**Background**

We make equipment for hospitals and sell it to their logistics departments. Porters spend hours pushing linen, medicines and samples between stores and wards. We want a robot that drives under a four-tier shelving cart, takes it round the hospital and leaves it parked. Robot and cart are one product, 200 sets a year.

**Goals**

- Carry 100 kg, 25 kg on each shelf.
- Travel at 1 m/s, climb 1:12 ramps and cross 10 mm sills at lift doors.
- Run 8 hours on a charge, on rounds that draw a mean of 170 W.
- Pick up a cart parked up to 10 mm out of place in any direction.
- Keep the load locked up on the way. The compartments must resist 1,000 N at whatever staff pull to open them.
- Let staff free a dead robot without tools.

**Constraints**

- With its cart, at most 1,400 mm long and 800 mm wide, for our customers' lifts, and 1,600 mm high, so that the top shelf stays in reach.
- Robot and empty cart together: 135 kg.
- People will sit on any part of the robot that the cart leaves uncovered: 800 N.
- Indoors, wiped daily with disinfectant.
- ISO 3691-4 applies, including detection of the lying test piece, 200 mm in diameter.
- It charges at our existing wall station, whose two level contacts stand 164 and 186 mm above the floor and give 30 A.
- Works cost of robot and cart: 16,000 euros at most.

We have a general workshop for metal and plastics, with finishing, electrical assembly and test. Established suppliers cover castings, mouldings, extrusions, gears, springs, rubber, circuit boards and automation components.

The designer's answer:

**Carry the cart or tow it**

I put the robot at 95 kg and the empty cart at 60 kg, so with 100 kg of goods 255 kg roll on the floor, about 2,500 N.

The robot could tow the cart on its own castors. They would then need room to swivel beside it. My robot is 532 mm wide over its bumpers, and a 125 mm castor with 38 mm trail sweeps about 105 mm round its stem. That makes the cart 787 mm wide, and 832 mm with a push handle: over the limit. So the robot lifts the cart. The cart's castors stay locked lengthways. The bumpers pass them with 11 mm to spare, so staff must lock them before the robot docks.

The lift is small. The table rises 24 mm and meets the cart after 8 mm, so the castors hang 16 mm up, enough for a 10 mm sill.

**Weight on the driven wheels**

Two driven wheels at mid-length let the robot turn on the spot. Four castors keep it level. The question is how to load the wheels. Springs strong enough to press them down with 1,500 N would lift an empty robot, which weighs only 930 N, off its castors. I use rockers instead. Each of the four pivots on the chassis, with a castor 195 mm outward and a roller of the wheel carrier 164 mm inward. The wheels get 195/359, or 54 %, of the sprung weight. With the drive units' own weight and light springs against rattle, that comes to about 1,500 N, 60 % of the total with a full load; the share is higher without one.

The foot of a 1:12 ramp asks the wheels to sink 455/12/2 = 19 mm below the line of the castors. With 15 mm of carrier travel they reach 15 + 15 × 195/164, nearly 33 mm.

On that ramp, slope and rolling resistance take about 260 N, or 10 N m a wheel. A 400 W servo of 1.27 N m through 20:1 gives about 23 N m after losses, and 60 N m for short spells. At 3,000 r/min the 150 mm wheel runs 1.18 m/s. Motor and 10:1 reducer are 210 mm long and start 112 mm from the centre line, so two of them can't lie end to end. Each stands 63 mm off the axle, one ahead and one behind, and drives through 28:56 spur gears. At peak the teeth carry 60/0.042 = 1,430 N; on a 20 mm face of module 1.5 that is about 140 MPa at the root, easy for 42CrMo4; the flanks' 760 MPa may need hardening, still to be worked out. The carriers are milled from 6061, because bearings, gears and guide bores must agree.

**One stroke to catch and lift**

Separate locating pins and lifting jacks would need four actuators. I use two, each with a 50 mm stroke. In the first 26 mm a 25 mm pin rises into the cart's socket. Then its collar picks up a 45 mm column, and the column the table. The pin's cone is 6.45 mm in radius at the tip and the socket's mouth 17.5 mm, so the pin catches a cart 11 mm off. One socket is slotted, to forgive the 400 mm pitch.

Cart, goods and table weigh 1,640 N. Each self-locking actuator gives 3,000 N, so one alone can hold them. Each is a strut, free to swivel at both ends; side loads go through bronze bushes into the frame. The 25 × 1.5 mm cross members see about 70 MPa with the load centred, or 140 MPa if one pin carries everything.

**Skins and frames for 200 sets**

At this volume and cost I avoid large injection moulds. The chassis is welded from sawn S235 tube on a laser-cut pan. Bands, trims and table cover are 5052 sheet, cut and, where they need it, rolled or folded, which also saves weight. The two hoods are double-curved, so I vacuum form them from ABS over one tool, with 3 degrees of draft. A sitter would push a bare 3 mm skin in, so nine cemented ribs under each hood stand on a 6 mm aluminium floor.

A welded cart frame would need fixtures and separate glazing beads. Sawn 45 mm aluminium profile needs neither: its slots hold panes, shelves and screws. The price is open slots that are harder to wipe; cover strips are needed and not in the model yet. Shelves are folded 1.5 mm aluminium with pressed ribs. Each leaf turns on pivots and is held by a motor-driven bolt that drops through a steel strike.

**Seeing, stopping and power**

Two safety scanners would cover both ends, but they are among the dearest parts. I fit one, in a slot under the front hood. Its plane starts 193 mm up and points half a degree down, under the top of the 200 mm test piece. Astern the robot relies on its bumper and is held to 0.1 m/s. There it needs 6 mm for an assumed 60 ms delay and 2 mm under 693 N of brakes; the 25 mm of foam behind the switch strip gives about 12 mm.

The 25.6 V, 60 Ah lithium iron phosphate pack sits low at the rear. The charging contacts are in the rear band at the station's two heights. A rescue unit with its own small pack and a key in the nose releases the brakes or lowers the pins of a dead robot.

Power runs in single heavy cores. Motor leads have a loop for the suspension's travel. Harness lanes pass beside the battery, and each hood's stop wiring unplugs under the table cover.

**Putting it together**

The chassis is welded and coated first. Electronics and rockers follow, then the drive units from above and the wheels from outside, the pin units, battery and scanner, and the dressed bands from both ends. Hoods and table cover close it. For service the table cover comes off by eight screws from above; the board tray lies under it. The fan's filter is changed by hand. The cart is built upward: panes slide down its slots, and doors are lowered into their pivot bushes before the next rail goes on. The cap is screwed on from inside the lockable upper compartment.

**What holds and what doesn't**

- Payload: lifting met, 3,000 N an actuator against 1,640 N. Shelf sag at 25 kg is to be tested.
- Speed: met, 1.18 m/s.
- Ramp: met, 10 N m needed of 23.
- Sill: to be tested. I estimate that the tyres need a friction of 0.45 at a slow run-up and 0.58 from rest; on a slippery floor the robot may stall. Before release I must find a grippier tyre or a larger wheel.
- Running time: met on paper with a new pack, 1,536 Wh/170 W = 9.0 hours; missed at 80 % of its capacity, 7.2 hours. The pack must grow, unless you accept replacing it at 89 %.
- Docking error: 11 mm by geometry, which leaves 1 mm for the robot's own steering error; I have yet to calculate that. Dragging a laden cart sideways on locked castors is to be tested.
- Doors: 1,000 N at the pull puts 1,180 N on the latch, which holds 1,500 N. The leaf's free edge is held only at its top, so the lower pivot's 500 N twist it with 130 N m, more than I trust its single-screw corners to hold. A second bolt at its foot must be designed; its twist is then to be tested.
- Dead robot: provided for by the key; to be tested.
- Size: met, 1,266 mm long, 720 mm wide over handle and castors, 1,441 mm high with the cart raised.
- Mass: missed, about 155 kg against 135. A larger pack, second door bolts and cover strips will add to that. Before release, robot and cart must be redesigned at least 20 kg lighter throughout, unless you accept 155 or more; the chassis at about 20 kg and the cart's posts and rails at 24 can't give that alone.
- Sitting load: to be tested; I estimate a sag of 2.4 mm. The nose's corners, beyond the posts, must be calculated too.
- Disinfectant: to be tested on ABS and polycarbonate. If they craze, another plastic is needed.
- ISO 3691-4: to be tested, above all detection on uneven floors.
- Charging station: heights met, contacts at 164 and 186 mm; their heating at 30 A is to be tested.
- Cost: not costed, so the limit isn't shown; the parts must be priced before release. One scanner, two actuators, folded sheet and sawn profile serve it.

One more need is missed: an empty raised cart pushed sideways at its handle heels at an estimated 140 N, until its own castors catch it. Before release, the plain pins must be made to lock it down, with the rescue key freeing them too, and a raised cart must pass a push test. How the lock fits into the pins' stroke, and what push it must hold, have still to be worked out. None of the changes named above is in the model yet: it still has the plain pins and the design of about 155 kg.

design.py (build123d, millimetres) builds the pieces and their assembly, and ends with product, the parts list, where each made piece names the folder of its shop programs. Its other words: bodies: what moves as one, the first standing still; joins: how the copies of a body hold; joints: a tree, each at 0 in the pose drawn; stops: copies that meet at the end of a range; loops: pins that close a linkage; couples: gears, screws, belts and cables; followers: pushed along until they touch; rolls: how it runs on the floor; springs: their two ends; cables: drawn only; order: each copy with the way it comes from, and how far; show: about six seconds of the product at work; along: threaded on before the wire is fixed; carries: the load of its use; yearly: how many are made in a year; spec: the ratings, loads, sizes and flows of such a product; drives: what moves each axis; tools: tool points with their payload; tolerances: datums, sizes and fits that matter, by piece. Part 1 of 5:

FILE: design.py
"""Hospital under-ride delivery robot, docked under its four-tier shelving cart with the pins engaged and the lift table down. +X is the front."""
import functools
import math

from build123d import *


# ---------------------------------------------------------------- Robot: skin
BAND_HALF_L, BAND_HALF_W, BAND_R = 605, 253, 102
CORNER_X, CORNER_Y = BAND_HALF_L - BAND_R, BAND_HALF_W - BAND_R
SKIN_T, SKIN_BEND_R = 2, 2
TRIM_T = 3
TRIM_R = BAND_R + TRIM_T
COVER_GAP = 3
COVER_R = TRIM_R + COVER_GAP + SKIN_T
COVER_HALF_W = CORNER_Y + COVER_R
CLEARANCE, BAND_FOOT_Z, SLOT_Z, TRIM_Z, FRAME_TOP, COVER_TOP = 27, 41, 188, 222, 264, 324
BAND_TOP = FRAME_TOP - 1
SLOT_X, COVER_X, HOOD_X, SEAM = 326, 327, 329, 1
COVER_EDGE_R = 8
COVER_FOOT, COVER_SHOULDER_X, COVER_ARCH_R = (175, 69), 294, 56
TRIM_FOOT, TRIM_SHOULDER_X, TRIM_ARCH_R = (195, 27), 305, 30
TRIM_TOP, TRIM_NOTCH_L, TRIM_WINDOW_Z, TRIM_WINDOW_L, TRIM_WINDOW_H = 300, 480, 209, 270, 58
GLIDE_Z, GLIDE_L, GLIDE_H, GLIDE_T = 104, 260, 12, 2.5
WHEEL_ARCH_L, WHEEL_ARCH_TOP, WHEEL_ARCH_R = 220, 175, 40
HOOD_WALL, HOOD_DRAFT = 3, 3
STOP_X, DISH_D, DISH_FLOOR_D, STOP_HEAD_D, STOP_TOP = 490, 88, 60, 60, 327
STOP_ABOVE, STOP_BELOW, STOP_BARREL_L, STOP_BEZEL_H, STOP_BLOCK_SIDE, STOP_WELL_D = 32, 48, 18, 4, 30, 42  # a 22 mm button with two contacts
STOP_PANEL_Z = STOP_TOP - STOP_ABOVE
DISH_DEPTH = COVER_TOP - STOP_PANEL_Z
STOP_HOLE_D = 22.5  # IEC 60947-5-1 mounting hole
STOP_SEAL_T, STOP_SEAL_SEAT = 1.5, 1.2  # free and squeezed
PANEL_HOLES = [(575, -12, 12), (575, 12, 12), (547, -15, 5), (547, 15, 5)]
PANEL_H = 14
LIGHT_Z, LIGHT_H, LIGHT_T, LIGHT_END_X, LIGHT_END_Y = 167, 12, 3, 435, 105
SONAR_Z, SONAR_X, SONAR_PITCH, SONAR_HOLE_D = 123, 460, 22, 12
BUMPER_Z, BUMPER_H, BUMPER_T, BUMPER_FLANK_T, BUMPER_EDGE_R = 73, 40, 28, 13, 16
BUMPER_TIP_X, BUMPER_TIP_H, BUMPER_TIP_T, BUMPER_TIP_R = 385, 28, 9, 6
SWITCH_H, SWITCH_T, SWITCH_GROOVE_H, SWITCH_END_X, SWITCH_LEAD_Y = 14, 3, 15, 390, 130
SWITCH_LEAD_HOLE_D, BAND_LEAD_HOLE_D = 5, 14  # the foam holds the lead clear of the band's edge
ISOLATOR_Y, ISOLATOR_Z, ISOLATOR_D, ISOLATOR_L, ISOLATOR_KNOB_D, ISOLATOR_PITCH, RESCUE_KEY_Y, RESCUE_KEY_L = -72, 142, 40, 40, 34, 52, 72, 45
ISOLATOR_DIAL_H, ISOLATOR_GRIP_H = 3, 9  # it stays behind the squeezed bumper
CHARGE_Z, CHARGE_W, CHARGE_H, CHARGE_T, CHARGE_R = 175, 100, 66, 6, 4
CONTACT_L, CONTACT_W, CONTACT_T, CONTACT_PITCH, CONTACT_SCREW_PITCH, CHARGE_SCREW_PITCH = 50, 14, 4, 22, 30, 82
CONTACT_BUSH_D, CONTACT_FLANGE_D, CONTACT_FLANGE_T, CONTACT_PLAY = 7, 11, 3, 0.1

# ---------------------------------------------------------------- Robot: chassis
PAN_T, PAN_INSET = 2, 11
PAN_TOP = CLEARANCE + PAN_T
TUBE, TUBE_WALL, TUBE_R, HOOP_WALL, HOOP_PLAY = 25, 1.5, 3, 1.5, 0.5
RAIL_Y = BAND_HALF_W - SKIN_T - TUBE / 2
FRAME_RAIL_Z = FRAME_TOP - TUBE / 2
FRAME_END_X = SLOT_X - SKIN_T
UPRIGHT_X = (150, FRAME_END_X - TUBE / 2)
UPRIGHT_L = FRAME_TOP - TUBE - PAN_TOP
UPRIGHT_HOLE_Z = (100, 215)
CROSS_X, CROSS_L = (150, 250), 2 * RAIL_Y - TUBE
BOSS_D, BOSS_PLAY = 12, 0.2
HOOP_Y = RAIL_Y - HOOP_PLAY
HOOP_R = HOOP_Y - CORNER_Y
SIDE_SCREWS = [(sx * x, z) for sx in (1, -1) for x, z in [*((UPRIGHT_X[0], z) for z in UPRIGHT_HOLE_Z), (30, FRAME_RAIL_Z)]]
CASTOR_X, CASTOR_Y, CASTOR_H, CASTOR_D, CASTOR_TRAIL, CASTOR_PLATE_L, CASTOR_PLATE_W = 455, 150, 100, 75, 30, 80, 70
CASTOR_WELL_L, CASTOR_WELL_W = 154, 144
CASTOR_HOLES = [(sx * 30, sy * 25) for sx in (1, -1) for sy in (1, -1)]
GUARD_X, GUARD_T, GUARD_W, GUARD_TOP, GUARD_SHOULDER_Z = 374, 1.5, 250, 118, 88
BRIDGE_W, BRIDGE_T, BRIDGE_BEND_R = 148, 3, 3
BRIDGE_WINDOWS = [(-62, 108), (62, 80)]  # place from its middle and width
BRIDGE_X = (GUARD_X + GUARD_T, CORNER_X + HOOP_R - TUBE / 2)
BRIDGE_TOP, HOOP_Z = CASTOR_H + BRIDGE_T, (PAN_TOP + TUBE / 2, CASTOR_H)
HOOD_FLOOR_T, HOOD_FLOOR_X, HOOD_FLOOR_SCREW_X = 6, 265, (280, 310)
HOOD_FLOOR_SCREWS = [(x, sy * RAIL_Y) for sy in (1, -1) for x in HOOD_FLOOR_SCREW_X]
HOOD_FLOOR_TOP = FRAME_TOP + HOOD_FLOOR_T
HOOD_POSTS = [(x, sy * y) for x, y in ((360, 205), (540, 145)) for sy in (1, -1)]
HOOD_POST_D, HOOD_POST_L = 20, COVER_TOP - HOOD_WALL - HOOD_FLOOR_TOP
HOOD_PILOT_D, HOOD_PILOT_L = 3.3, 16
HOOD_RIB_T, HOOD_RIB_FOOT, HOOD_RIB_ARCH_H, HOOD_RIB_ARCH_R = 4, 14, 28, 12
CROSS_RIB_X, CROSS_RIB_L, LONG_RIB_END_X = (345, 410), 498, 594
LONG_RIB_Y = sorted(sy * y for y in (55, 120, 185) for sy in (1, -1))
LONG_RIB_L = LONG_RIB_END_X - CROSS_RIB_X[1] - HOOD_RIB_T / 2
NOSE_POST_X, NOSE_POST_Y, NOSE_POST_D, NOSE_NECK_D, NOSE_POST_THREAD_L = 472, 57, 22, 19, 15
NOSE_GROOVE_D, NOSE_GROOVE_W, NOSE_HEAD_D, NOSE_HEAD_H, KEYHOLE_L = 9, HOOD_FLOOR_T + 0.4, 14, 4, 14
NOSE_POSTS = [(NOSE_POST_X, sy * NOSE_POST_Y) for sy in (1, -1)]

# ---------------------------------------------------------------- Robot: drive modules; "S" sizes run outward from the centre plane
WHEEL_D, WHEEL_W, TRACK, RIM_D, TYRE_EDGE_R = 150, 40, 400, 130, 6
AXLE_Z = WHEEL_D / 2
WHEEL_S = TRACK / 2 - WHEEL_W / 2
HUB_WEB, HUB_RECESS_D, HUB_HOLE_D, HUB_HOLE_R = 28, 112, 22, 38
MODULE, GEAR_TEETH, PINION_TEETH, FACE_W, BACKLASH = 1.5, 56, 28, 20, 0.1
REDUCER_RATIO = 10
CENTRES = MODULE * (GEAR_TEETH + PINION_TEETH) / 2
GEAR_COVER_S, CARRIER_S, GEAR_S, COLLAR_S, BEARING_S, SEAL_S, CARRIER_END_S = 112, 128, 131, 151, 154, 166, 173
CARRIER_T, GEAR_COVER_T = CARRIER_END_S - CARRIER_S, CARRIER_S - GEAR_COVER_S
INNER_BEARING, OUTER_BEARING, SHAFT_SEAL = (20, 42, 12), (25, 47, 12), (25, 40, 5)  # 6004, 6005, DIN 3760
INNER_BEARING_S = CARRIER_S - INNER_BEARING[2]
SHAFT_D, SHAFT_COLLAR_D, SHAFT_END_S = 20, 30, WHEEL_S + HUB_WEB - 0.5
KEY_W, KEY_SUNK, KEYWAY_TO = 6, 3.5, 12.8  # DIN 6885
KEYS = {"Gear key": (GEAR_S + FACE_W / 2, 18), "Hub key": (WHEEL_S + HUB_WEB / 2, 22)}  # place and length
GEAR_BORE, GEAR_SPACER_D = 20, 26
PINION_BORE, PINION_KEY_W, PINION_KEY_L, PINION_KEYWAY_TO = 14, 5, 16, 9.3  # DIN 6885
GEAR_ROOM_R, PINION_ROOM_R, PINION_RELIEF_D, PINION_RELIEF_S = 45.5, 24.5, 24, 158
CARRIER_HALF_L, CARRIER_UP, CARRIER_BELLY, CARRIER_LUG, CARRIER_WAIST_X, CARRIER_FILLET = 134, 50, -30, -23, 95, 6.5
GEAR_COVER_X = (-66, 106)
GEAR_COVER_SCREWS = [(-56, 41), (-56, -21), (40, 41), (99, 41), (99, -14)]
GEAR_COVER_DOWELS, DOWEL_D, DOWEL_L = [(-57, 22), (66, 41)], 5, 16
OUTER_SEAT_D, DOWEL_SLIP_D = OUTER_BEARING[1] - 0.02, DOWEL_D + 0.03  # N7 and a slip fit
REDUCER_SPIGOT_D, REDUCER_PCD, REDUCER_L, MOTOR_SIDE, MOTOR_PCD, MOTOR_L = 40, 52, 70, 60, 70, 140  # 60 mm servo frame
REDUCER_SCREW_SEAT, PINION_SHOULDER_D, BEARING_FLOAT = 8, 17, 0.3
SHAFT_THREAD_L, ROD_THREAD_L, CARRIER_THREAD_L, DOWEL_HOLE_L = 19, 20, 11, 10
ROD_X, ROD_Y, ROD_D, ROD_TOP_D, ROD_PLAY, TRAVEL = 118, 150, 16, 22, 0.1, 15
BUSH_D, BUSH_L, BUSH_FLANGE_D, BUSH_FLANGE_T = 20, 72, 31, 2
BUFFER_D, BUFFER_T = 24, 8
SPRING_OD, SPRING_WIRE, SPRING_COILS, SPRING_FREE = 30, 2.5, 20, 185
SPRING_SEAT_Z = AXLE_Z + CARRIER_UP + BUSH_FLANGE_T
SPRING_L, ROD_STEP_Z = FRAME_TOP - SPRING_SEAT_Z, SPRING_SEAT_Z + TRAVEL + BUFFER_T
SPRING_BRIDGE_L, SPRING_BRIDGE_W, SPRING_BRIDGE_T = 330, 45, 8
WELL_L, WELL_S, WELL_TOP, WELL_T, WELL_SEAM, WELL_SLOT_W, WELL_FOOT_X = 160, 177, 172, 1.5, 0.3, 30, 104
WELL_SCREWS = [(sx * 94, -s) for sx in (1, -1) for s in (205, 238)]

# ---------------------------------------------------------------- Robot: rockers
# The chassis rides on four rockers. Each has a castor under its outer end, and its fork presses on a roller of the drive carrier:
# the drive wheels bear 60 % of robot and load, and can sink 32 below the line of the castors.
ROCKER_X, ROCKER_Z, ROCKER_S, ROCKER_T = 260, 118, 175, 8
ROCKER_H, ROCKER_NECK_H, ROCKER_TAIL_H, FORK_H, FORK_L, FORK_REACH, FORK_PLAY, ROCKER_RELIEF_D = 44, 26, 16, 38, 30, 9, 0.3, 14
ROCKER_HUB_D, ROCKER_HUB_L, ROCKER_PLAY, CASTOR_PAD_T = 30, 34, 0.2, 6
ROCKER_HOLE_D, ROCKER_HOLE_X = 20, (-70, -40, 40, 70)  # to save weight
ROCKER_BUSH_BORE, ROCKER_BUSH_D, ROCKER_BUSH_L, ROCKER_FLANGE_D, ROCKER_FLANGE_T = 20, 23, 15, 30, 1.5  # ISO 3547 flanged bush
STUB_COLLAR_D, STUB_TAIL_D, STUB_THREAD_L = 25, 16, 19
STUB_END_S, STUB_COLLAR_S = ROCKER_S - ROCKER_FLANGE_T - ROCKER_PLAY, ROCKER_S + ROCKER_HUB_L + ROCKER_FLANGE_T + ROCKER_PLAY
ROLLER_X, ROLLER_UP, ROLLER_THREAD_L = 96, 38, 22  # from the axle
ROLLER_D, ROLLER_W, ROLLER_STUD_L, ROLLER_PLAIN_L = 19, 11, 20, 10  # KR19 cam follower
ROLLER_BORE_L = ROLLER_PLAIN_L + 1  # the thread starts below the plain shank, so that the side plate is drawn tight on the carrier

# ---------------------------------------------------------------- Robot: coupling pins and lift table
# Each pin rises PIN_DROP into its socket; then its collar meets the column and lifts the table, and with it the cart.
PIN_X, PIN_D, PIN_PLAY, PIN_TIP, PIN_STROKE, PIN_DROP = 200, 25, 0.1, 6, 50, 26
TABLE_LIFT, TABLE_OVERRUN = PIN_STROKE - PIN_DROP, 1
PIN_FOOT_Z, CROSS_PIN_Z, COLLAR_Z, ACTUATOR_ROD_TOP, PIN_TOP = 268, 274, 280, 290, 352
PIN_COLLAR_D, PIN_BORE_D, CROSS_PIN_D, CROSS_PIN_L, CROSS_HOLE_D = 33.5, 18, 5, 30, 6
ACTUATOR_ROD_D, ACTUATOR_CROWN_R, ACTUATOR_SCREW_PITCH = 16, 100, 56
CLEVIS_L, CLEVIS_W, CLEVIS_H, CLEVIS_T, CLEVIS_TOP_L, CLEVIS_EYE_Z, CLEVIS_HOLE_D = 72, 34, 30, 3, 24, 19, 8.2
EYE_D, EYE_W, EYE_BALL_D, EYE_SLEEVE_D, EYE_PLAY = 24, 9, 16, 11, 0.2  # ISO 12240 eye with a wide inner ring, on which an M8 bolt draws the clevis shut
HOUSING_L, HOUSING_W, HOUSING_FLANGE, HOUSING_DROP, HOUSING_R = 124, 64, 14, 64, 3
HOUSING_BOLT_Y, HOUSING_LIP, HOUSING_THROAT_D, COLUMN_BUSH_D, COLUMN_BUSH_L = 22, 3, 47, 50, 18
BEAM_L, BEAM_W, BEAM_T, BEAM_HOLE_D, BEAM_PCD, BEAM_THREAD_L = 380, 60, 10, 27, 50, 13
HUB_Z, BEAM_Z = FRAME_TOP + HOUSING_FLANGE, COVER_TOP - SKIN_T - BEAM_T
COLUMN_D, COLUMN_PLAY, COLUMN_BORE, COLUMN_HUB_D, COLUMN_FOOT_Z = 45, 0.1, 37, 64, 168
CIRCLIP_GROOVE_D, CIRCLIP_GROOVE_W, CIRCLIP_T = 42.5, 1.85, 1.75  # DIN 471
CIRCLIP_Z = FRAME_TOP - HOUSING_DROP - TABLE_LIFT - TABLE_OVERRUN - CIRCLIP_T
TABLE_SENSOR_Z, TABLE_SENSOR_GAP, SENSOR_GROOVE_D, SENSOR_GROOVE_W = 226, 1, 41, 10
WIPER_D, WIPER_H, WIPER_SEAT = 35, 7, 8
COVER_SCREWS = [(sx * 20, sy * 105) for sx in (1, -1) for sy in (1, -1)]  # from the middle of each beam
PAD_Y, PAD_L, PAD_W, PAD_T, APRON_H, APRON_W = 160, 96, 50, 3, 34, 30
SEAM_SEAL_L, SEAM_SEAL_PRESS = 498, 1
SEAM_FOOT_W, SEAM_FOOT_T, SEAM_LIP_W, SEAM_LIP_DROP = 12, 2, 1, 6

# ---------------------------------------------------------------- Robot: equipment
BATTERY_X, BATTERY_L, BATTERY_W, BATTERY_H, BATTERY_ROD_Y, BATTERY_ROD_L = -318, 100, 330, 216, 196, 240
BATTERY_PLUG_Y, BATTERY_PLUG_Z, BATTERY_PLUG_L = -110, 186, 40
BATTERY_TRAY_T, BATTERY_TRAY_H, CLAMP_W, CLAMP_T = 2, 25, 30, 4
BOX_X, BOX_Y, BOX_L, BOX_W = 205, 139, 100, 130
SERVO_H, SERVO_SOCKETS, COMPUTER_H, COMPUTER_SOCKETS, BOX_SOCKET_Y = 40, range(-39, 40, 13), 60, range(45, -46, -10), -45
BOX_HOLES = [(sx * 25, sy * 71) for sx in (1, -1) for sy in (1, -1)]
# The fan draws through the back wall of the scanner slot, behind the scanner's field; its filter is changed by hand from outside.
FAN_Y, FAN_Z, FAN_SIDE, FAN_BORE, FAN_PITCH, FAN_H = -165, 226, 60, 57, 50, 25  # a 60 mm fan frame
FILTER_SIDE, FILTER_T, FILTER_GUARD_T, FILTER_WALL, FILTER_BARB = 62, 4, 4, 1.2, 0.5
DIN_X, DIN_L, DIN_SCREW_Y = 318, 344, 165
TRAY_L, TRAY_W, TRAY_SCREW_Y = 324, 240, 105
TRAY_TOP = FRAME_TOP + SKIN_T
BOARD_L, BOARD_W, BOARD_T, BOARD_R, STANDOFF_L = 150, 100, 1.6, 3, 10
BOARD_HOLES = [(sx * 70, sy * 45) for sx in (1, -1) for sy in (1, -1)]
BOARD_PLUGS = {"actuator": (64, 27), "sensor": (64, 9), "lights": (64, -6), "bus": (64, -24)}  # at the front, and half a turn round at the rear
BOARD_POWER, BOARD_CAN, BOARD_STOP = (32, -41), (-32, 41), (32, 41)
READER_Y, READER_SCREW_PITCH, READER_LENS_D, READER_H, GLASS_D, GLASS_T = 80, 52, 20, 50, 34, 2
RESCUE_Y, RESCUE_L, RESCUE_W, RESCUE_H, RESCUE_PITCH = -92, 130, 48, 26, 144
HARNESS_Y, HARNESS_L, HARNESS_W, HARNESS_H = 72, 24, 44, 18
SCAN_Z = SLOT_Z + 5  # as low as the slot lets it look, under the 200 mm lying test piece of ISO 3691-4
SCANNER_X, SCANNER_PLANE, SCANNER_SIDE, SCANNER_PITCH = 552, 67, 80, 56
SCANNER_Z = SCAN_Z - SCANNER_PLANE
BRACKET_W, BRACKET_T, BRACKET_EAR_W, LEVEL_HOLE_D, LEVEL_STUD_L = 76, 3, 18, 7.5, 45
LEVEL_TAIL_X, LEVEL_Y, LEVEL_NUT_H, LEVEL_WASHER_H = 455, 52, 5.2, 4.2  # ISO 4032 nuts, DIN 6319 washers
LEVEL_STUDS, BRACKET_Z = [(LEVEL_TAIL_X, 0), (SCANNER_X, LEVEL_Y), (SCANNER_X, -LEVEL_Y)], SCANNER_Z - BRACKET_T
CAMERA_X, CAMERA_SCREW_PITCH, CAMERA_LEAD = 584, 45, (556, 30)
SPEAKER_AT, SPEAKER_PITCH, ANTENNA_AT = (460, 152), 64, (460, -152)

# ---------------------------------------------------------------- Cart
PROFILE, PROFILE_R, SLOT_W = 45, 4, 8.4
PROFILE_LIP, PROFILE_WALL, SLOT_ROOM_W, CORE_HALF, CORE_FLAT, CORE_BORE = 2.5, 1.3, 19, 8, 8.8, 6.8
POST_X, POST_Y, POST_FOOT_Z, CART_TOP = 325, 310, 152, 1425
CART_BOTTOM, TIER = 335, 248
LEVELS = [CART_BOTTOM + PROFILE / 2 + k * TIER for k in range(5)]
SIDE_RAIL_L, END_RAIL_L = 2 * POST_X - PROFILE, 2 * POST_Y - PROFILE
CART_SHEET_T = 1.5
CAP_L, CAP_W, CAP_H = 702, 672, 52
CLEAT_W, CLEAT_H, CLEAT_REACH, CLEAT_T = 30, 50, 25, 2
POST_L = CART_TOP - CART_SHEET_T - POST_FOOT_Z
KEY_HOLE_D, WIRE_HOLE_D, WIRE_HOLE_Y = 6, 5, 16
PANE_T, WINDOW_FRAME_T, PANE_LAP, PANE_R = 3, 5, 13.5, 3
WINDOW_BORDER, WINDOW_R = 21, 20
WINDOW_SCREWS = [(s * (END_RAIL_L - WINDOW_BORDER) / 2, 0) for s in (1, -1)]
WINDOW_H = TIER - PROFILE + 2 * PANE_LAP
SHELF_L, SHELF_SIDE_H, SHELF_END_H = 584, 35, 17
RIB_PITCH, RIB_COUNT, RIB_W, RIB_H, RIB_R, RIB_END_Y, RIB_STOP_Y = 45, 12, 8, 2.5, 3, 240, 85
VENT_L, VENT_W, VENT_PITCH, VENT_COUNT, VENT_Y, VENT_R = 75, 55, 90, 6, 135, 4
DOOR_BAR_W, DOOR_T, DOOR_GAP, DOOR_SIDE_GAP, DOOR_MEET_GAP = 30, 20, 4, 4, 2
DOOR_WALL, DOOR_SPINE, DOOR_EDGE_R, DOOR_PORT_U, DOOR_PORT_D, DOOR_GROOVE_W, DOOR_GROOVE_L, DOOR_PANE_LAP = 1.3, 8, 1.5, 11, 4.2, PANE_T + 0.4, 7, 6
DOOR_W = END_RAIL_L / 2 - DOOR_SIDE_GAP - DOOR_MEET_GAP / 2
DOOR_H = 2 * TIER - PROFILE - 2 * DOOR_GAP
STILE_L = DOOR_H - 2 * DOOR_BAR_W
PIVOT_Y = END_RAIL_L / 2 - DOOR_SIDE_GAP - DOOR_PORT_U
PIVOT_D, PIVOT_L, PIVOT_SEAT, PIVOT_BUSH_D, PIVOT_BUSH_L, PIVOT_FLANGE_D, PIVOT_FLANGE_T = 13, 10, 5, 16, 6, 20, 3.7
DOOR_SWING = 103
STRIKE_L, STRIKE_H, STRIKE_REACH, STRIKE_T, STRIKE_GAP, STRIKE_U, STRIKE_PITCH, STRIKE_THREAD_L = 50, 24, 37, 3, 3, 50, 34, 14
LATCH_L, LATCH_W, LATCH_H, LATCH_DROP, LATCH_GUARD_W, LATCH_EAR_T, LATCH_PITCH = 150, 28, 45, 20, 40, 3, 170
BOLT_X, BOLT_T, BOLT_W, BOLT_OUT, BOLT_LIFT, BOLT_PLAY = 6, 10, 12, 8.5, 7, 0.3  # from the latch case's lower outer edge
CAP_FITTING_Z, JACK_X, JACK_D, JACK_L, OVERRIDE_X, OVERRIDE_D, OVERRIDE_L = 1399, -190, 8, 13, -230, 19, 30
PULL_D, PULL_PITCH, PULL_REACH, PULL_R = 10, 84, 30, 15
HANDLE_PITCH, HANDLE_H, HANDLE_T, HANDLE_REACH, HANDLE_R = 326, 20, 10, 40, 30
LOCK_BOX_X, LOCK_BOX_L, LOCK_BOX_H, LOCK_BOX_Y, LOCK_BOX_DEPTH = -175, 250, 196, -305, 45
LOCK_BOX_SCREW_PITCH, LOCK_BOX_SCREW_Y = 150, -274
CONTROLLER_X, CONTROLLER_SIDE, LOCK_BATTERY_X, LOCK_BATTERY_L = -210, 120, -95, 60
BUTTON_H, BUTTON_Y, BUTTON_D, CARD_READER_Z = 139, -305, 30, 1243
BEARER_W, BEARER_H, BEARER_T, BEARER_HOLE_D, BEARER_SCREW_PITCH, BEARER_EAR = 90, 35, 3, 38, 124, 12
BEARER_L = END_RAIL_L - 2 * CART_SHEET_T
SHELF_SCREW_X, BEARER_SCREW_X = PIN_X + BEARER_SCREW_PITCH / 2, PIN_X - BEARER_SCREW_PITCH / 2
SOCKET_L, SOCKET_W, SOCKET_H, SOCKET_D, SOCKET_SLOT, SOCKET_LEAD = 70, 70, 20, 27, 6, 4
SOCKET_SCREWS = [(sx * 25, sy * 25) for sx in (1, -1) for sy in (1, -1)]
CART_WHEEL_D, CART_WHEEL_W, CART_HUB_D, CART_TRAIL, CART_CASTOR_W = 125, 19, 108, 38, 60
STEM_NUT_H = 6  # ISO 4035 M12
FOOT_COVER_T = 5
FOOT_COVER_SLOT = 22

CLEAR = {3: 3.4, 4: 4.5, 5: 5.5, 6: 6.6, 8: 9}
TAP_DRILL = {3: 2.5, 4: 3.3, 5: 4.2, 6: 5, 8: 6.8, 12: 10.2}
THREAD_PITCH = {3: 0.5, 4: 0.7, 5: 0.8, 6: 1, 8: 1.25, 12: 1.75}
CSK_D = {3: 6.72, 4: 8.96, 5: 11.2, 6: 13.44}  # ISO 10642
CLINCH = {4: (5.4, 7.9, 2), 5: (6.4, 8.7, 2), 6: (8.7, 11, 4)}  # hole, body and height
RIVET_NUT = {4: (6, 11), 5: (7, 12)}  # hole and length
UP = (Align.CENTER, Align.CENTER, Align.MIN)
DOWN = (Align.CENTER, Align.CENTER, Align.MAX)
X, Y, Z = Vector(1, 0, 0), Vector(0, 1, 0), Vector(0, 0, 1)


# ================================================================ Shared sketches and features
def facing(point, way):
    """A place at point, with its +Z along way."""
    return Plane(origin=point, z_dir=way).location


def standing(point, way):
    """An upright plate that faces way, with its +Y up."""
    return Plane(point, x_dir=Z.cross(way), z_dir=way).location


def plan(radius):
    """The robot's outline from above, for the layer with that corner radius."""
    with BuildSketch() as outline:
        RectangleRounded(2 * (CORNER_X + radius), 2 * (CORNER_Y + radius), radius)
    return outline.sketch


def wall_plan(inner, outer, x_from):
    """One end of a wall between two layers of the outline."""
    with BuildSketch() as wall:
        add(plan(outer))
        add(plan(inner), mode=Mode.SUBTRACT)
        with Locations((x_from, 0)):
            Rectangle(BAND_HALF_L * 2, BAND_HALF_L * 2, align=(Align.MIN, Align.CENTER), mode=Mode.INTERSECT)
    return wall.sketch


def channel(width, depth, t, r):
    """The section of a folded channel: its back on y = 0, its legs hanging down."""
    with BuildSketch() as section:
        with Locations((0, -depth - r - t)):
            RectangleRounded(width, 2 * (depth + r + t), r + t)
            RectangleRounded(width - 2 * t, 2 * (depth + r), r, mode=Mode.SUBTRACT)
        Rectangle(width, depth, align=(Align.CENTER, Align.MAX), mode=Mode.INTERSECT)
    return section.sketch


def pan(length, width, end_h, side_h, t, r):
    """A sheet with four edges folded down and open corners; its top face lies on z = 0."""
    with BuildPart() as sheet:
        extrude(Plane.XZ * channel(length, end_h, t, r), width / 2 - r - t, both=True)
        extrude(Plane.YZ * channel(width, side_h, t, r), length / 2 - r - t, both=True)
    return sheet.part


def block(length, width, height, r, z=0):
    with BuildPart() as body:
        with BuildSketch(Plane.XY.offset(z)):
            RectangleRounded(length, width, r)
        extrude(amount=height)
    return body.part


def turned(points):
    """A body of revolution about Z through the (radius, z) corners."""
    with BuildPart() as body:
        with BuildSketch(Plane.XZ):
            Polygon(*points, align=None)
        revolve(axis=Axis.Z)
    return body.part


def ring(bore, outside, length):
    return turned([(bore / 2, 0), (outside / 2, 0), (outside / 2, length), (bore / 2, length)])


def blind(d, depth, drill=None):
    """What a drill leaves below z = 0, with its 140 degree point. With a tap drill: a thread of that depth over a deeper core hole."""
    core, deep = (drill, depth + 3 * (d - drill)) if drill else (d, depth)
    step = [(core / 2, -depth), (d / 2, -depth)] if drill else []
    return turned([(0, 0), (0, -deep - core / 2 * math.tan(math.radians(20))), (core / 2, -deep), *step, (d / 2, 0)])


def tapped(size, depth):
    return blind(size, depth, TAP_DRILL[size])


# ================================================================ Robot: skin
def hood_form(inset, tail=HOOD_X, skirt=0):
    """The hood's body, inset from its outer face, from the tail edge to the nose; z = 0 is its lower edge, and skirt runs on below it."""
    height, slope = COVER_TOP - FRAME_TOP - inset, math.tan(math.radians(HOOD_DRAFT))
    rim, floor, lean = DISH_D / 2, DISH_FLOOR_D / 2, inset * math.tan(math.atan2(DISH_DEPTH, (DISH_D - DISH_FLOOR_D) / 2) / 2)
    with BuildSketch(Plane.XZ) as section:
        Polygon((0, -skirt), (COVER_R - inset + skirt * slope, -skirt), (COVER_R - inset - height * slope, height), (0, height), align=None)
        fillet(section.vertices().group_by(Axis.Y)[-1].sort_by(Axis.X)[-1], COVER_EDGE_R - inset)
    with BuildPart() as form:
        with Locations((tail, 0, -skirt)):
            Box(CORNER_X - tail, 2 * CORNER_Y, height + skirt, align=(Align.MIN, Align.CENTER, Align.MIN))
        extrude(Pos(CORNER_X, 0) * section.sketch, CORNER_Y, both=True)
        for side in (1, -1):
            flank = Pos(CORNER_X, side * CORNER_Y) * Rot(0, 0, side * 90) * section.sketch
            extrude(flank, CORNER_X - tail, dir=-X)
            revolve(flank, Axis((CORNER_X, side * CORNER_Y, 0), (0, 0, -side)), 90)
        with Locations((STOP_X, 0, height)):
            add(turned([(0, 1), (0, -DISH_DEPTH), (floor + lean, -DISH_DEPTH), (rim + lean, 0), (rim + lean, 1)]), mode=Mode.SUBTRACT)
        dish = form.edges().filter_by(GeomType.CIRCLE).filter_by(lambda e: abs(e.arc_center.X - STOP_X) < 0.1 and abs(e.arc_center.Y) < 0.1)
        fillet(dish.sort_by(Axis.Z)[-1], COVER_EDGE_R - inset)
        dish = form.edges().filter_by(GeomType.CIRCLE).filter_by(lambda e: abs(e.arc_center.X - STOP_X) < 0.1 and abs(e.arc_center.Y) < 0.1)
        fillet(dish.sort_by(Axis.Z)[0], COVER_EDGE_R - HOOD_WALL + inset)
    return form.part


def make_hood():
    with BuildPart() as hood:
        add(hood_form(0))
        add(hood_form(HOOD_WALL), mode=Mode.SUBTRACT)
        for x, y, d in [(STOP_X, 0, STOP_HOLE_D), *PANEL_HOLES]:
            with Locations((x, y)):
                Hole(d / 2)
    return hood.part


def make_hood_post():
    with BuildPart() as post:
        Cylinder(HOOD_POST_D / 2, HOOD_POST_L, align=DOWN)
        chamfer(post.edges().sort_by(Axis.Z)[-1], 0.5)
        add(blind(HOOD_PILOT_D, HOOD_PILOT_L), mode=Mode.SUBTRACT)
    return post.part


def hood_rib(length, inner_feet):
    """Cemented under the hood's skin, it stands on the hood floor at y = 0 and passes a sitter's weight down; the leads run through the arches between its feet."""
    feet = [(HOOD_RIB_FOOT - length) / 2, *inner_feet, (length - HOOD_RIB_FOOT) / 2]
    with BuildPart() as rib:
        with BuildSketch():
            Rectangle(length, HOOD_POST_L, align=(Align.CENTER, Align.MIN))
            for a, b in zip(feet, feet[1:]):
                with Locations(((a + b) / 2, 0)):
                    RectangleRounded(b - a - HOOD_RIB_FOOT, 2 * HOOD_RIB_ARCH_H, HOOD_RIB_ARCH_R, mode=Mode.SUBTRACT)
        extrude(amount=HOOD_RIB_T)
    return rib.part


def make_hood_cross_rib():
    return hood_rib(CROSS_RIB_L, LONG_RIB_Y)


def make_hood_long_rib():
    return hood_rib(LONG_RIB_L, [0])


def make_hood_nose_rib():
    """It lies ahead of the keypad, between the two inner long ribs."""
    return hood_rib(2 * min(map(abs, LONG_RIB_Y)) - HOOD_RIB_T, [0])


SPEAKER_SCREWS = [(SPEAKER_AT[0] + s * SPEAKER_PITCH / 2, SPEAKER_AT[1]) for s in (1, -1)]
CAMERA_SCREWS = [(CAMERA_X, s * CAMERA_SCREW_PITCH / 2) for s in (1, -1)]
HOOD_FLOOR_HOLES = {3: CAMERA_SCREWS, 4: HOOD_POSTS + SPEAKER_SCREWS, 5: HOOD_FLOOR_SCREWS}


def make_hood_floor():
    """Bears a sitter over the scanner slot. Its keyholes hook under the heads of the nose posts; its tail is screwed to the top rails."""
    with BuildPart() as floor:
        with BuildSketch():
            add(plan(BAND_R - 0.5))
            with Locations((HOOD_FLOOR_X, 0)):
                Rectangle(BAND_HALF_L, 2 * BAND_HALF_L, align=(Align.MIN, Align.CENTER), mode=Mode.INTERSECT)
            with Locations((HOOD_FLOOR_X, 0)):
                RectangleRounded(2 * (FRAME_END_X - HOOD_FLOOR_X), CROSS_L - TUBE, 12, mode=Mode.SUBTRACT)
            for size, places in HOOD_FLOOR_HOLES.items():
                with Locations(*places):
                    Circle(CLEAR[size] / 2, mode=Mode.SUBTRACT)
            with Locations(*NOSE_POSTS):
                SlotCenterToCenter(2, NOSE_GROOVE_D + 1, mode=Mode.SUBTRACT)
                with Locations((-KEYHOLE_L / 2, 0)):
                    Rectangle(KEYHOLE_L, NOSE_GROOVE_D + 1, mode=Mode.SUBTRACT)
                with Locations((-KEYHOLE_L, 0)):
                    Circle(NOSE_HEAD_D / 2 + 1, mode=Mode.SUBTRACT)
            with Locations((STOP_X, 0)):
                Circle(STOP_WELL_D / 2, mode=Mode.SUBTRACT)
            with Locations(CAMERA_LEAD):
                SlotOverall(34, 14, mode=Mode.SUBTRACT)
            with Locations(SPEAKER_AT), GridLocations(13, 0, 3, 1):
                SlotOverall(32, 7, rotation=90, mode=Mode.SUBTRACT)
        extrude(amount=HOOD_FLOOR_T)
    return floor.part


def dip(foot, shoulder_x, shoulder_z, end_x, top, arch_r):
    """A side that dips between the cart's legs, drawn in (x, z)."""
    half = [foot, (shoulder_x, shoulder_z), (end_x, shoulder_z), (end_x, top)]
    with BuildSketch() as side:
        Polygon(*half, *[(-x, z) for x, z in reversed(half)], align=None)
        fillet(side.vertices().filter_by(lambda v: abs(abs(v.X) - shoulder_x) < 0.1), arch_r)
        fillet(side.vertices().group_by(Axis.Y)[0], 6)
    return side.sketch


def make_middle_cover():
    """The lift table's skin; its skirts slide over the side trims."""
    with BuildPart() as cover:
        extrude(Plane.YZ * Pos(0, COVER_TOP) * channel(2 * COVER_HALF_W, COVER_TOP, SKIN_T, COVER_EDGE_R - SKIN_T), HOOD_X, both=True)
        extrude(Plane.XZ * dip(COVER_FOOT, COVER_SHOULDER_X, FRAME_TOP, COVER_X, COVER_TOP + 1, COVER_ARCH_R), COVER_HALF_W + 1, both=True, mode=Mode.INTERSECT)
        with BuildSketch(Plane.XY.offset(COVER_TOP)):
            with GridLocations(2 * PIN_X, 0, 2, 1):
                Circle(BEAM_HOLE_D / 2 + 1)
                with Locations(*COVER_SCREWS):
                    Circle(CLEAR[5] / 2)
            with Locations((0, READER_Y)):
                Circle(READER_LENS_D / 2 + 1)
        extrude(amount=-SKIN_T, mode=Mode.SUBTRACT)
    return cover.part


def make_apron():
    """Keeps fingers out from under the raised table; its outer corner lies on the origin."""
    with BuildPart() as apron:
        extrude(Plane.XZ * Pos(-APRON_W, 0) * channel(2 * APRON_W, APRON_H, SKIN_T, SKIN_BEND_R), BAND_HALF_W - SKIN_T, both=True)
        split(bisect_by=Plane.YZ.offset(-APRON_W))
    return apron.part


def make_table_pad():
    with BuildPart() as pad:
        add(block(PAD_L, PAD_W, PAD_T, 6))
    return pad.part


def make_side_trim():
    with BuildPart() as trim:
        with BuildSketch():
            add(dip(TRIM_FOOT, TRIM_SHOULDER_X, TRIM_Z, SLOT_X, TRIM_TOP, TRIM_ARCH_R))
            with Locations((0, TRIM_WINDOW_Z)):
                RectangleRounded(TRIM_WINDOW_L, TRIM_WINDOW_H, 15, mode=Mode.SUBTRACT)
            with Locations((0, TRIM_TOP)):
                RectangleRounded(TRIM_NOTCH_L, 2 * (TRIM_TOP - FRAME_TOP), 15, mode=Mode.SUBTRACT)
        extrude(amount=TRIM_T)
        with Locations(*[(x, z, TRIM_T) for x, z in SIDE_SCREWS]):
            CounterSinkHole(CLEAR[4] / 2, CSK_D[4] / 2, counter_sink_angle=90)
    return trim.part


def make_rear_trim():
    with BuildPart() as trim:
        extrude(wall_plan(BAND_R, TRIM_R, SLOT_X + SEAM), BAND_TOP - TRIM_Z)
    return trim.part


def sonar_places():
    """The middle of each pair of sonar eyes on the inside of one band, looking out."""
    inner = BAND_R - SKIN_T
    flank = [Plane((SONAR_X, sy * (CORNER_Y + inner), SONAR_Z), x_dir=(-sy, 0, 0), z_dir=(0, sy, 0)) for sy in (1, -1)]
    ways = [Vector(1, sy, 0).normalized() for sy in (1, -1)]
    corner = [Plane(Vector(CORNER_X, math.copysign(CORNER_Y, w.Y), SONAR_Z) + w * (inner - 1.5), x_dir=Z.cross(w), z_dir=w) for w in ways]
    return [p.location for p in (flank[0], corner[0], corner[1], flank[1])]


def light_run(inner, outer, height, past):
    """A strip with round ends that follows the +Y corner, between two layers of the outline; z = 0 is its middle."""
    flank, nose = CORNER_X - LIGHT_END_X + past, CORNER_Y - LIGHT_END_Y + past
    with BuildPart() as run:
        with BuildSketch(Plane.XZ.offset(-CORNER_Y)), Locations((CORNER_X + (inner + outer) / 2, 0)):
            Rectangle(outer - inner, height)
        revolve(axis=Axis((CORNER_X, CORNER_Y, 0), Z), revolution_arc=90)
        for length, plane in ((flank, Plane((CORNER_X, CORNER_Y + inner, 0), x_dir=-X, z_dir=Y)), (nose, Plane((CORNER_X + inner, CORNER_Y, 0), x_dir=-Y, z_dir=X))):
            with BuildSketch(plane):
                SlotOverall(2 * length, height)
                Rectangle(length, height, align=(Align.MIN, Align.CENTER), mode=Mode.INTERSECT)
            extrude(amount=outer - inner)
    return run.part


LIGHT_PLACES = [Pos(0, 0, LIGHT_Z), Pos(0, 0, LIGHT_Z) * Rot(180, 0, 0)]


def band():
    """What both bands share: half of the robot's girth, with its light slots and sensor holes; each wheel comes out through the arch behind a side trim."""
    with BuildPart() as shell:
        extrude(Pos(0, 0, PAN_TOP) * wall_plan(BAND_R - SKIN_T, BAND_R, SEAM / 2), BAND_TOP - PAN_TOP)
        with Locations((FRAME_END_X, 0, BAND_FOOT_Z)):
            Box(BAND_HALF_L, 2 * BAND_HALF_L, BAND_FOOT_Z, align=(Align.MIN, Align.CENTER, Align.MAX), mode=Mode.SUBTRACT)
        with Locations(*LIGHT_PLACES):
            add(light_run(BAND_R - SKIN_T - 1, BAND_R + 1, LIGHT_H + 0.6, 0.3), mode=Mode.SUBTRACT)
        with Locations(*sonar_places()[::3]), GridLocations(SONAR_PITCH, 0, 2, 1):
            Cylinder(SONAR_HOLE_D / 2, 16, mode=Mode.SUBTRACT)
        spread = math.degrees(math.asin(SONAR_PITCH / (2 * BAND_R - SKIN_T)))
        with Locations(*[Pos(CORNER_X, sy * CORNER_Y, SONAR_Z) * Rot(0, 0, sy * 45 + s * spread) * facing(X * BAND_R, X) for sy in (1, -1) for s in (1, -1)]):
            Cylinder(SONAR_HOLE_D / 2, 16, mode=Mode.SUBTRACT)
        with BuildSketch(Plane.XZ):
            with Locations(*[(x, z) for x, z in SIDE_SCREWS if x > 0]):
                Circle(CLEAR[5] / 2)
            RectangleRounded(WHEEL_ARCH_L, 2 * WHEEL_ARCH_TOP, WHEEL_ARCH_R)
        extrude(amount=BAND_HALF_W, both=True, mode=Mode.SUBTRACT)
        with Locations(facing((BAND_HALF_L, SWITCH_LEAD_Y, BUMPER_Z), X)):
            Hole(BAND_LEAD_HOLE_D / 2, 2 * SKIN_T)
    return shell.part


ISOLATOR_SCREWS = [(ISOLATOR_Y + s * ISOLATOR_PITCH / 2, ISOLATOR_Z) for s in (1, -1)]


def make_front_band():
    with BuildPart() as front:
        add(band())
        with Locations((SLOT_X, 0, SLOT_Z)):
            Box(BAND_HALF_L, 2 * BAND_HALF_L, FRAME_TOP, align=(Align.MIN, Align.CENTER, Align.MIN), mode=Mode.SUBTRACT)
        with BuildSketch(Plane.YZ.offset(BAND_HALF_L)):
            for d, places in ((ISOLATOR_KNOB_D + 1, [(ISOLATOR_Y, ISOLATOR_Z)]), (CLEAR[4], ISOLATOR_SCREWS), (STOP_HOLE_D, [(RESCUE_KEY_Y, ISOLATOR_Z)])):
                with Locations(*places):
                    Circle(d / 2)
        extrude(amount=-SKIN_T, mode=Mode.SUBTRACT)
    return front.part


def make_rear_band():
    with BuildPart() as rear:
        add(band())
        with BuildSketch(Plane.YZ.offset(BAND_HALF_L)), Locations((0, CHARGE_Z)):
            RectangleRounded(CONTACT_L + 4, CONTACT_PITCH + 2 * CONTACT_W - 4, 5)
            with GridLocations(CHARGE_SCREW_PITCH, 0, 2, 1):
                Circle(CLINCH[4][0] / 2)
        extrude(amount=-SKIN_T, mode=Mode.SUBTRACT)
    return rear.part


def make_light_diffuser():
    with BuildPart() as diffuser:
        add(light_run(BAND_R - SKIN_T, BAND_R - SKIN_T + LIGHT_T, LIGHT_H, 0))
    return diffuser.part


def bumper_section(thickness, height, edge_r):
    with BuildSketch() as section:
        Rectangle(thickness, height, align=(Align.MIN, Align.CENTER))
        fillet(section.vertices().group_by(Axis.X)[-1], edge_r)
    return section.sketch


def bumper_crown(inset):
    """What the bumper encloses, seen from above and inset from its crown."""
    nose, flank, tip = BAND_HALF_L + BUMPER_T - inset, BAND_HALF_W + BUMPER_FLANK_T - inset, BAND_HALF_W + BUMPER_TIP_T - inset
    with BuildSketch() as crown:
        RectangleRounded(2 * nose, 2 * flank, nose - CORNER_X)
        split(bisect_by=Plane.YZ.offset(CORNER_X))
        Polygon((BUMPER_TIP_X, -tip), (CORNER_X, -flank), (CORNER_X, flank), (BUMPER_TIP_X, tip), align=None)
    return crown.sketch


def switch_groove():
    """All that lies outside the floor of the bumper's groove."""
    with BuildPart() as groove:
        with BuildSketch():
            with Locations((BUMPER_TIP_X, 0)):
                Rectangle(BAND_HALF_L, 2 * BAND_HALF_L, align=(Align.MIN, Align.CENTER))
            add(bumper_crown(SWITCH_T), mode=Mode.SUBTRACT)
        extrude(amount=SWITCH_GROOVE_H / 2, both=True)
    return groove.part


def make_bumper():
    """Skinned polyurethane foam. The switch strip lies flush in its crown from tip to tip: it trips first, and the foam behind it is the overtravel.
    Its flanks are thin, to pass between the cart's castors."""
    sunk = BUMPER_T - BUMPER_FLANK_T
    full = bumper_section(BUMPER_T, BUMPER_H, BUMPER_EDGE_R)
    tip = bumper_section(BUMPER_TIP_T + sunk, BUMPER_TIP_H, BUMPER_TIP_R)
    with BuildPart() as bumper:
        extrude(Plane.XZ * Pos(BAND_HALF_L, 0) * full, CORNER_Y - sunk, both=True)
        for side in (1, -1):
            root, end = (Plane((x, side * (BAND_HALF_W - sunk), 0), x_dir=(0, side, 0), z_dir=(side, 0, 0)) for x in (CORNER_X, BUMPER_TIP_X))
            revolve(root * full, Axis((CORNER_X, side * (CORNER_Y - sunk), 0), (0, 0, -side)), 90)
            loft([root * full, end * tip], ruled=True)
        extrude(plan(BAND_R), BUMPER_H, both=True, mode=Mode.SUBTRACT)
        add(switch_groove(), mode=Mode.SUBTRACT)
        with Locations(facing((BAND_HALF_L, SWITCH_LEAD_Y, 0), X)):
            Hole(SWITCH_LEAD_HOLE_D / 2)
    return bumper.part


CONTACT_SCREWS = [(sx * CONTACT_SCREW_PITCH / 2, sy * CONTACT_PITCH / 2) for sy in (1, -1) for sx in (1, -1)]
CONTACT_HOLE_D, CONTACT_NECK_L = CONTACT_BUSH_D + 0.2, CHARGE_T - CONTACT_T + CONTACT_PLAY


def make_charge_plate():
    with BuildPart() as plate:
        with BuildSketch():
            RectangleRounded(CHARGE_W, CHARGE_H, CHARGE_R)
        extrude(amount=CHARGE_T)
        with BuildSketch(Plane.XY.offset(CHARGE_T)), GridLocations(0, CONTACT_PITCH, 1, 2):
            RectangleRounded(CONTACT_L + 0.4, CONTACT_W + 0.4, CHARGE_R + 0.2)
        extrude(amount=-CONTACT_T, mode=Mode.SUBTRACT)
        with Locations(*CONTACT_SCREWS):
            Hole(CONTACT_HOLE_D / 2)
        with Locations((0, 0, CHARGE_T)), GridLocations(CHARGE_SCREW_PITCH, 0, 2, 1):
            CounterSinkHole(CLEAR[4] / 2, CSK_D[4] / 2, counter_sink_angle=90)
    return plate.part

def make_charge_contact():
    with BuildPart() as contact:
        with BuildSketch():
            RectangleRounded(CONTACT_L, CONTACT_W, CHARGE_R)
        extrude(amount=CONTACT_T)
        with Locations((0, 0, CONTACT_T)), GridLocations(CONTACT_SCREW_PITCH, 0, 2, 1):
            CounterSinkHole(CLEAR[4] / 2, CSK_D[4] / 2, counter_sink_angle=90)
    return contact.part


CONTACT_BUSH = [(CONTACT_BUSH_D / 2, 0), (CONTACT_BUSH_D / 2, -CONTACT_NECK_L), (CONTACT_FLANGE_D / 2, -CONTACT_NECK_L), (CONTACT_FLANGE_D / 2, -CONTACT_NECK_L - CONTACT_FLANGE_T)]


def make_contact_bush():
    """Its neck passes through the charge plate to the contact's back, so that the screw clamps contact, bush and terminal metal to metal."""
    with BuildPart() as bush:
        add(turned([(0, 0), *CONTACT_BUSH, (0, CONTACT_BUSH[-1][1])]))
        Hole(CLEAR[4] / 2)
    return bush.part


INTAKE = standing((SLOT_X, FAN_Y, FAN_Z), X)
FAN_SCREWS = [(sx * FAN_PITCH / 2, sy * FAN_PITCH / 2) for sx in (1, -1) for sy in (1, -1)]


def make_slot_floor():
    """The floor of the scanner slot; its folded edge is the slot's back wall."""
    inner = BAND_R - SKIN_T - 0.5
    with BuildPart() as floor:
        back = Pos(FRAME_END_X + BAND_HALF_L / 2, SLOT_Z - SKIN_T) * Rot(0, 0, 180) * channel(BAND_HALF_L, BAND_TOP - SLOT_Z + SKIN_T, SKIN_T, SKIN_BEND_R)
        extrude(Plane.XZ * back, BAND_HALF_W, both=True)
        extrude(plan(inner), FRAME_TOP, mode=Mode.INTERSECT)
        with BuildSketch(Plane.XY.offset(SLOT_Z)):
            with Locations((SCANNER_X, 0)):
                Circle(SCANNER_SIDE / 2 - 2)
            with Locations(*NOSE_POSTS):
                Circle(NOSE_NECK_D / 2 + 1)
        extrude(amount=-SKIN_T, mode=Mode.SUBTRACT)
        with Locations(*[facing((SLOT_X, sy * RAIL_Y, UPRIGHT_HOLE_Z[1]), X) for sy in (1, -1)]):
            Hole(CLEAR[5] / 2, SKIN_T)
        with Locations(INTAKE):
            Hole(FAN_BORE / 2, SKIN_T)
            with Locations(*FAN_SCREWS):
                Hole(CLEAR[4] / 2, SKIN_T)
    return floor.part


# ================================================================ Robot: welded chassis
SERVO_AT, COMPUTER_AT = [(BOX_X, BOX_Y), (-BOX_X, -BOX_Y)], (-BOX_X, BOX_Y)
BOX_SCREWS = [(x + u, y + v) for x, y in (*SERVO_AT, COMPUTER_AT) for u, v in BOX_HOLES]
DIN_SCREWS = [(DIN_X, sy * DIN_SCREW_Y) for sy in (1, -1)]
ACTUATOR_SCREWS = [(sx * PIN_X + s * ACTUATOR_SCREW_PITCH / 2, 0) for sx in (1, -1) for s in (1, -1)]
BATTERY_RODS = [(BATTERY_X, sy * BATTERY_ROD_Y) for sy in (1, -1)]
BATTERY_WINDOW = (BATTERY_L - 40, BATTERY_W - 60, 10)
PAN_NUTS = {4: BOX_SCREWS + DIN_SCREWS, 5: ACTUATOR_SCREWS, 6: BATTERY_RODS}


def make_floor_pan():
    with BuildPart() as floor:
        with BuildSketch():
            add(plan(BAND_R - PAN_INSET))
            RectangleRounded(2 * FRAME_END_X + 12, 2 * RAIL_Y + TUBE, 3)
            with GridLocations(0, 2 * BAND_HALF_W, 1, 2):
                RectangleRounded(WELL_L, 2 * (BAND_HALF_W - WELL_S), 4, mode=Mode.SUBTRACT)
            with GridLocations(0, GEAR_COVER_S + CARRIER_END_S + 10, 1, 2):
                RectangleRounded(2 * CARRIER_UP + 4, CARRIER_END_S - GEAR_COVER_S + 20, 8, mode=Mode.SUBTRACT)
            with GridLocations(2 * CASTOR_X, 2 * CASTOR_Y, 2, 2):
                SlotOverall(CASTOR_WELL_L, CASTOR_WELL_W, mode=Mode.SUBTRACT)
            with GridLocations(sum(BRIDGE_X), 0, 2, 1):
                RectangleRounded(150, BRIDGE_W - 22, 12, mode=Mode.SUBTRACT)
            with Locations(*SERVO_AT, COMPUTER_AT):
                RectangleRounded(BOX_L - 24, BOX_W - 20, 10, mode=Mode.SUBTRACT)
            with Locations((BATTERY_X, 0)):
                RectangleRounded(*BATTERY_WINDOW, mode=Mode.SUBTRACT)
            with PolarLocations(0, 2), Locations(*WELL_SCREWS):
                Circle(CLEAR[4] / 2, mode=Mode.SUBTRACT)
            with GridLocations(2 * ROD_X, 2 * ROD_Y, 2, 2):
                Circle(CLEAR[8] / 2, mode=Mode.SUBTRACT)
            for size, places in PAN_NUTS.items():
                with Locations(*places):
                    Circle(CLINCH[size][0] / 2, mode=Mode.SUBTRACT)
        extrude(amount=PAN_T)
    return floor.part


def square_tube(length):
    with BuildPart() as tube:
        with BuildSketch():
            RectangleRounded(TUBE, TUBE, TUBE_R)
            RectangleRounded(TUBE - 2 * TUBE_WALL, TUBE - 2 * TUBE_WALL, TUBE_R - TUBE_WALL, mode=Mode.SUBTRACT)
        extrude(amount=length / 2, both=True)
    return tube.part


# Holes in the tubes, for rivet nuts and bosses: (diameter, the face they enter, place along the tube, depth)
UPRIGHT_HOLES = [(RIVET_NUT[4][0], X, z - PAN_TOP - UPRIGHT_L / 2, TUBE / 2) for z in UPRIGHT_HOLE_Z]
HANGER_HOLES = [(4, Y, 0, TUBE / 2)]  # a vent for welding
ROCKER_UPRIGHT_HOLES = [(STUB_TAIL_D, Y, ROCKER_Z - PAN_TOP - UPRIGHT_L / 2, TUBE)]
TOP_RAIL_HOLES = [(RIVET_NUT[5][0], Y, s * x, TUBE / 2) for x in HOOD_FLOOR_SCREW_X for s in (1, -1)] + [(RIVET_NUT[4][0], X, x, TUBE / 2) for x, z in SIDE_SCREWS if z == FRAME_RAIL_Z]
CROSS_HOLES = [(BOSS_D, Y, s * y, TUBE) for y in (HOUSING_BOLT_Y, ROD_Y) for s in (1, -1)] + [(RIVET_NUT[4][0], Y, s * TRAY_SCREW_Y, TUBE / 2) for s in (1, -1)]


def frame_tube(length, holes):
    with BuildPart() as tube:
        add(square_tube(length))
        for d, face, along, depth in holes:
            with Locations(facing(face * TUBE / 2 + Z * along, face)):
                Cylinder(d / 2, depth, align=DOWN, mode=Mode.SUBTRACT)
    return tube.part


def make_upright():
    return frame_tube(UPRIGHT_L, UPRIGHT_HOLES)


def make_rocker_upright():
    return frame_tube(UPRIGHT_L, ROCKER_UPRIGHT_HOLES)


def make_hanger():
    """Hangs the floor pan from a cross member, on each side of a pin actuator."""
    return frame_tube(UPRIGHT_L, HANGER_HOLES)


def make_top_rail():
    return frame_tube(2 * FRAME_END_X, TOP_RAIL_HOLES)


def make_cross_member():
    return frame_tube(CROSS_L, CROSS_HOLES)


def make_frame_boss():
    """Welded through a cross member, it gives a screw its thread and keeps the tube from crushing."""
    with BuildPart() as boss:
        Cylinder((BOSS_D - BOSS_PLAY) / 2, TUBE, align=UP)
        chamfer(boss.edges().filter_by(GeomType.CIRCLE), 0.5)
        Hole(3)
    return boss.part


HOOP_VENT_AT, HOOP_VENT_D = 40, 4


def make_end_hoop():
    """One is the round lower edge of each end; a second backs the bumper, and both carry the nose bridge."""
    with BuildPart() as hoop:
        with BuildLine() as path:
            FilletPolyline((FRAME_END_X, -HOOP_Y), (CORNER_X + HOOP_R, -HOOP_Y), (CORNER_X + HOOP_R, HOOP_Y), (FRAME_END_X, HOOP_Y), radius=HOOP_R)
        with BuildSketch(Plane((FRAME_END_X, -HOOP_Y, 0), z_dir=X)):
            Circle(TUBE / 2)
            Circle(TUBE / 2 - HOOP_WALL, mode=Mode.SUBTRACT)
        sweep(path=path.line)
        with Locations(facing((FRAME_END_X + HOOP_VENT_AT, -HOOP_Y, 0), Y)):
            Cylinder(HOOP_VENT_D / 2, TUBE, align=UP, mode=Mode.SUBTRACT)
    return hoop.part


def make_splash_guard():
    """Walls the castors off from switchgear and battery, and spans the lower hoop; the rockers pass over its shoulders."""
    with BuildPart() as guard:
        with BuildSketch() as outline:
            with Locations((0, PAN_TOP)):
                Rectangle(2 * HOOP_Y - TUBE, GUARD_SHOULDER_Z - PAN_TOP, align=(Align.CENTER, Align.MIN))
                Rectangle(GUARD_W, GUARD_TOP - PAN_TOP, align=(Align.CENTER, Align.MIN))
            fillet(outline.vertices().filter_by(lambda v: v.Y > PAN_TOP + 1), 6)
        extrude(amount=GUARD_T)
    return guard.part


def make_nose_bridge():
    """Carries the nose posts and the scanner. Its legs stand on the floor pan between the castors, and its ends are welded to guard and hoops."""
    with BuildPart() as bridge:
        extrude(Plane.YZ.offset(BRIDGE_X[0]) * channel(BRIDGE_W, BRIDGE_TOP - PAN_TOP, BRIDGE_T, BRIDGE_BEND_R), BRIDGE_X[1] - BRIDGE_X[0])
        with BuildSketch():
            for d, places in ((6, LEVEL_STUDS), (CLEAR[6], NOSE_POSTS)):
                with Locations(*places):
                    Circle(d / 2)
            for x, width in BRIDGE_WINDOWS:
                with Locations((sum(BRIDGE_X) / 2 + x, 0)):
                    RectangleRounded(54, width, 12)
        extrude(amount=-BRIDGE_T, mode=Mode.SUBTRACT)
        with BuildSketch(Plane.XZ), Locations((sum(BRIDGE_X) / 2, -41)), GridLocations(98, 0, 2, 1):
            RectangleRounded(72, 40, 14)
        extrude(amount=BRIDGE_W, both=True, mode=Mode.SUBTRACT)
    return bridge.part


def make_battery_tray():
    with BuildPart() as tray:
        add(pan(BATTERY_L + 4 * BATTERY_TRAY_T + 1, BATTERY_W + 4 * BATTERY_TRAY_T + 1, BATTERY_TRAY_H, BATTERY_TRAY_H, BATTERY_TRAY_T, SKIN_BEND_R))
        with BuildSketch():
            RectangleRounded(*BATTERY_WINDOW)
        extrude(amount=-BATTERY_TRAY_T, mode=Mode.SUBTRACT)
    return tray.part


def make_battery_clamp():
    with BuildPart() as clamp:
        with BuildSketch():
            RectangleRounded(CLAMP_W, 2 * BATTERY_ROD_Y + 20, 6)
            with GridLocations(0, 2 * BATTERY_ROD_Y, 1, 2):
                Circle(CLEAR[6] / 2, mode=Mode.SUBTRACT)
        extrude(amount=CLAMP_T)
    return clamp.part


NOSE_GROOVE_Z = FRAME_TOP - BRIDGE_TOP


def nose_post_profile():
    r, neck, head, shoulder = NOSE_POST_D / 2, NOSE_NECK_D / 2, NOSE_HEAD_D / 2, SLOT_Z - SKIN_T - BRIDGE_TOP
    top = NOSE_GROOVE_Z + NOSE_GROOVE_W + NOSE_HEAD_H
    return [(r - 0.5, 0), (r, 0.5), (r, shoulder), (neck, shoulder), (neck, NOSE_GROOVE_Z), (head, NOSE_GROOVE_Z), (head, top - 1), (head - 1, top)]


def make_nose_post():
    """Carries the slot floor on its shoulder, and the hood floor in its groove."""
    profile = nose_post_profile()
    with BuildPart() as post:
        add(turned([(0, 0), *profile, (0, profile[-1][1])]))
        add(Pos(0, 0, NOSE_GROOVE_Z) * ring(NOSE_GROOVE_D, NOSE_POST_D, NOSE_GROOVE_W), mode=Mode.SUBTRACT)
        add(Rot(180, 0, 0) * tapped(6, NOSE_POST_THREAD_L), mode=Mode.SUBTRACT)
    return post.part


SCANNER_SCREWS = [(SCANNER_X + sx * SCANNER_PITCH / 2, sy * SCANNER_PITCH / 2) for sx in (1, -1) for sy in (1, -1)]
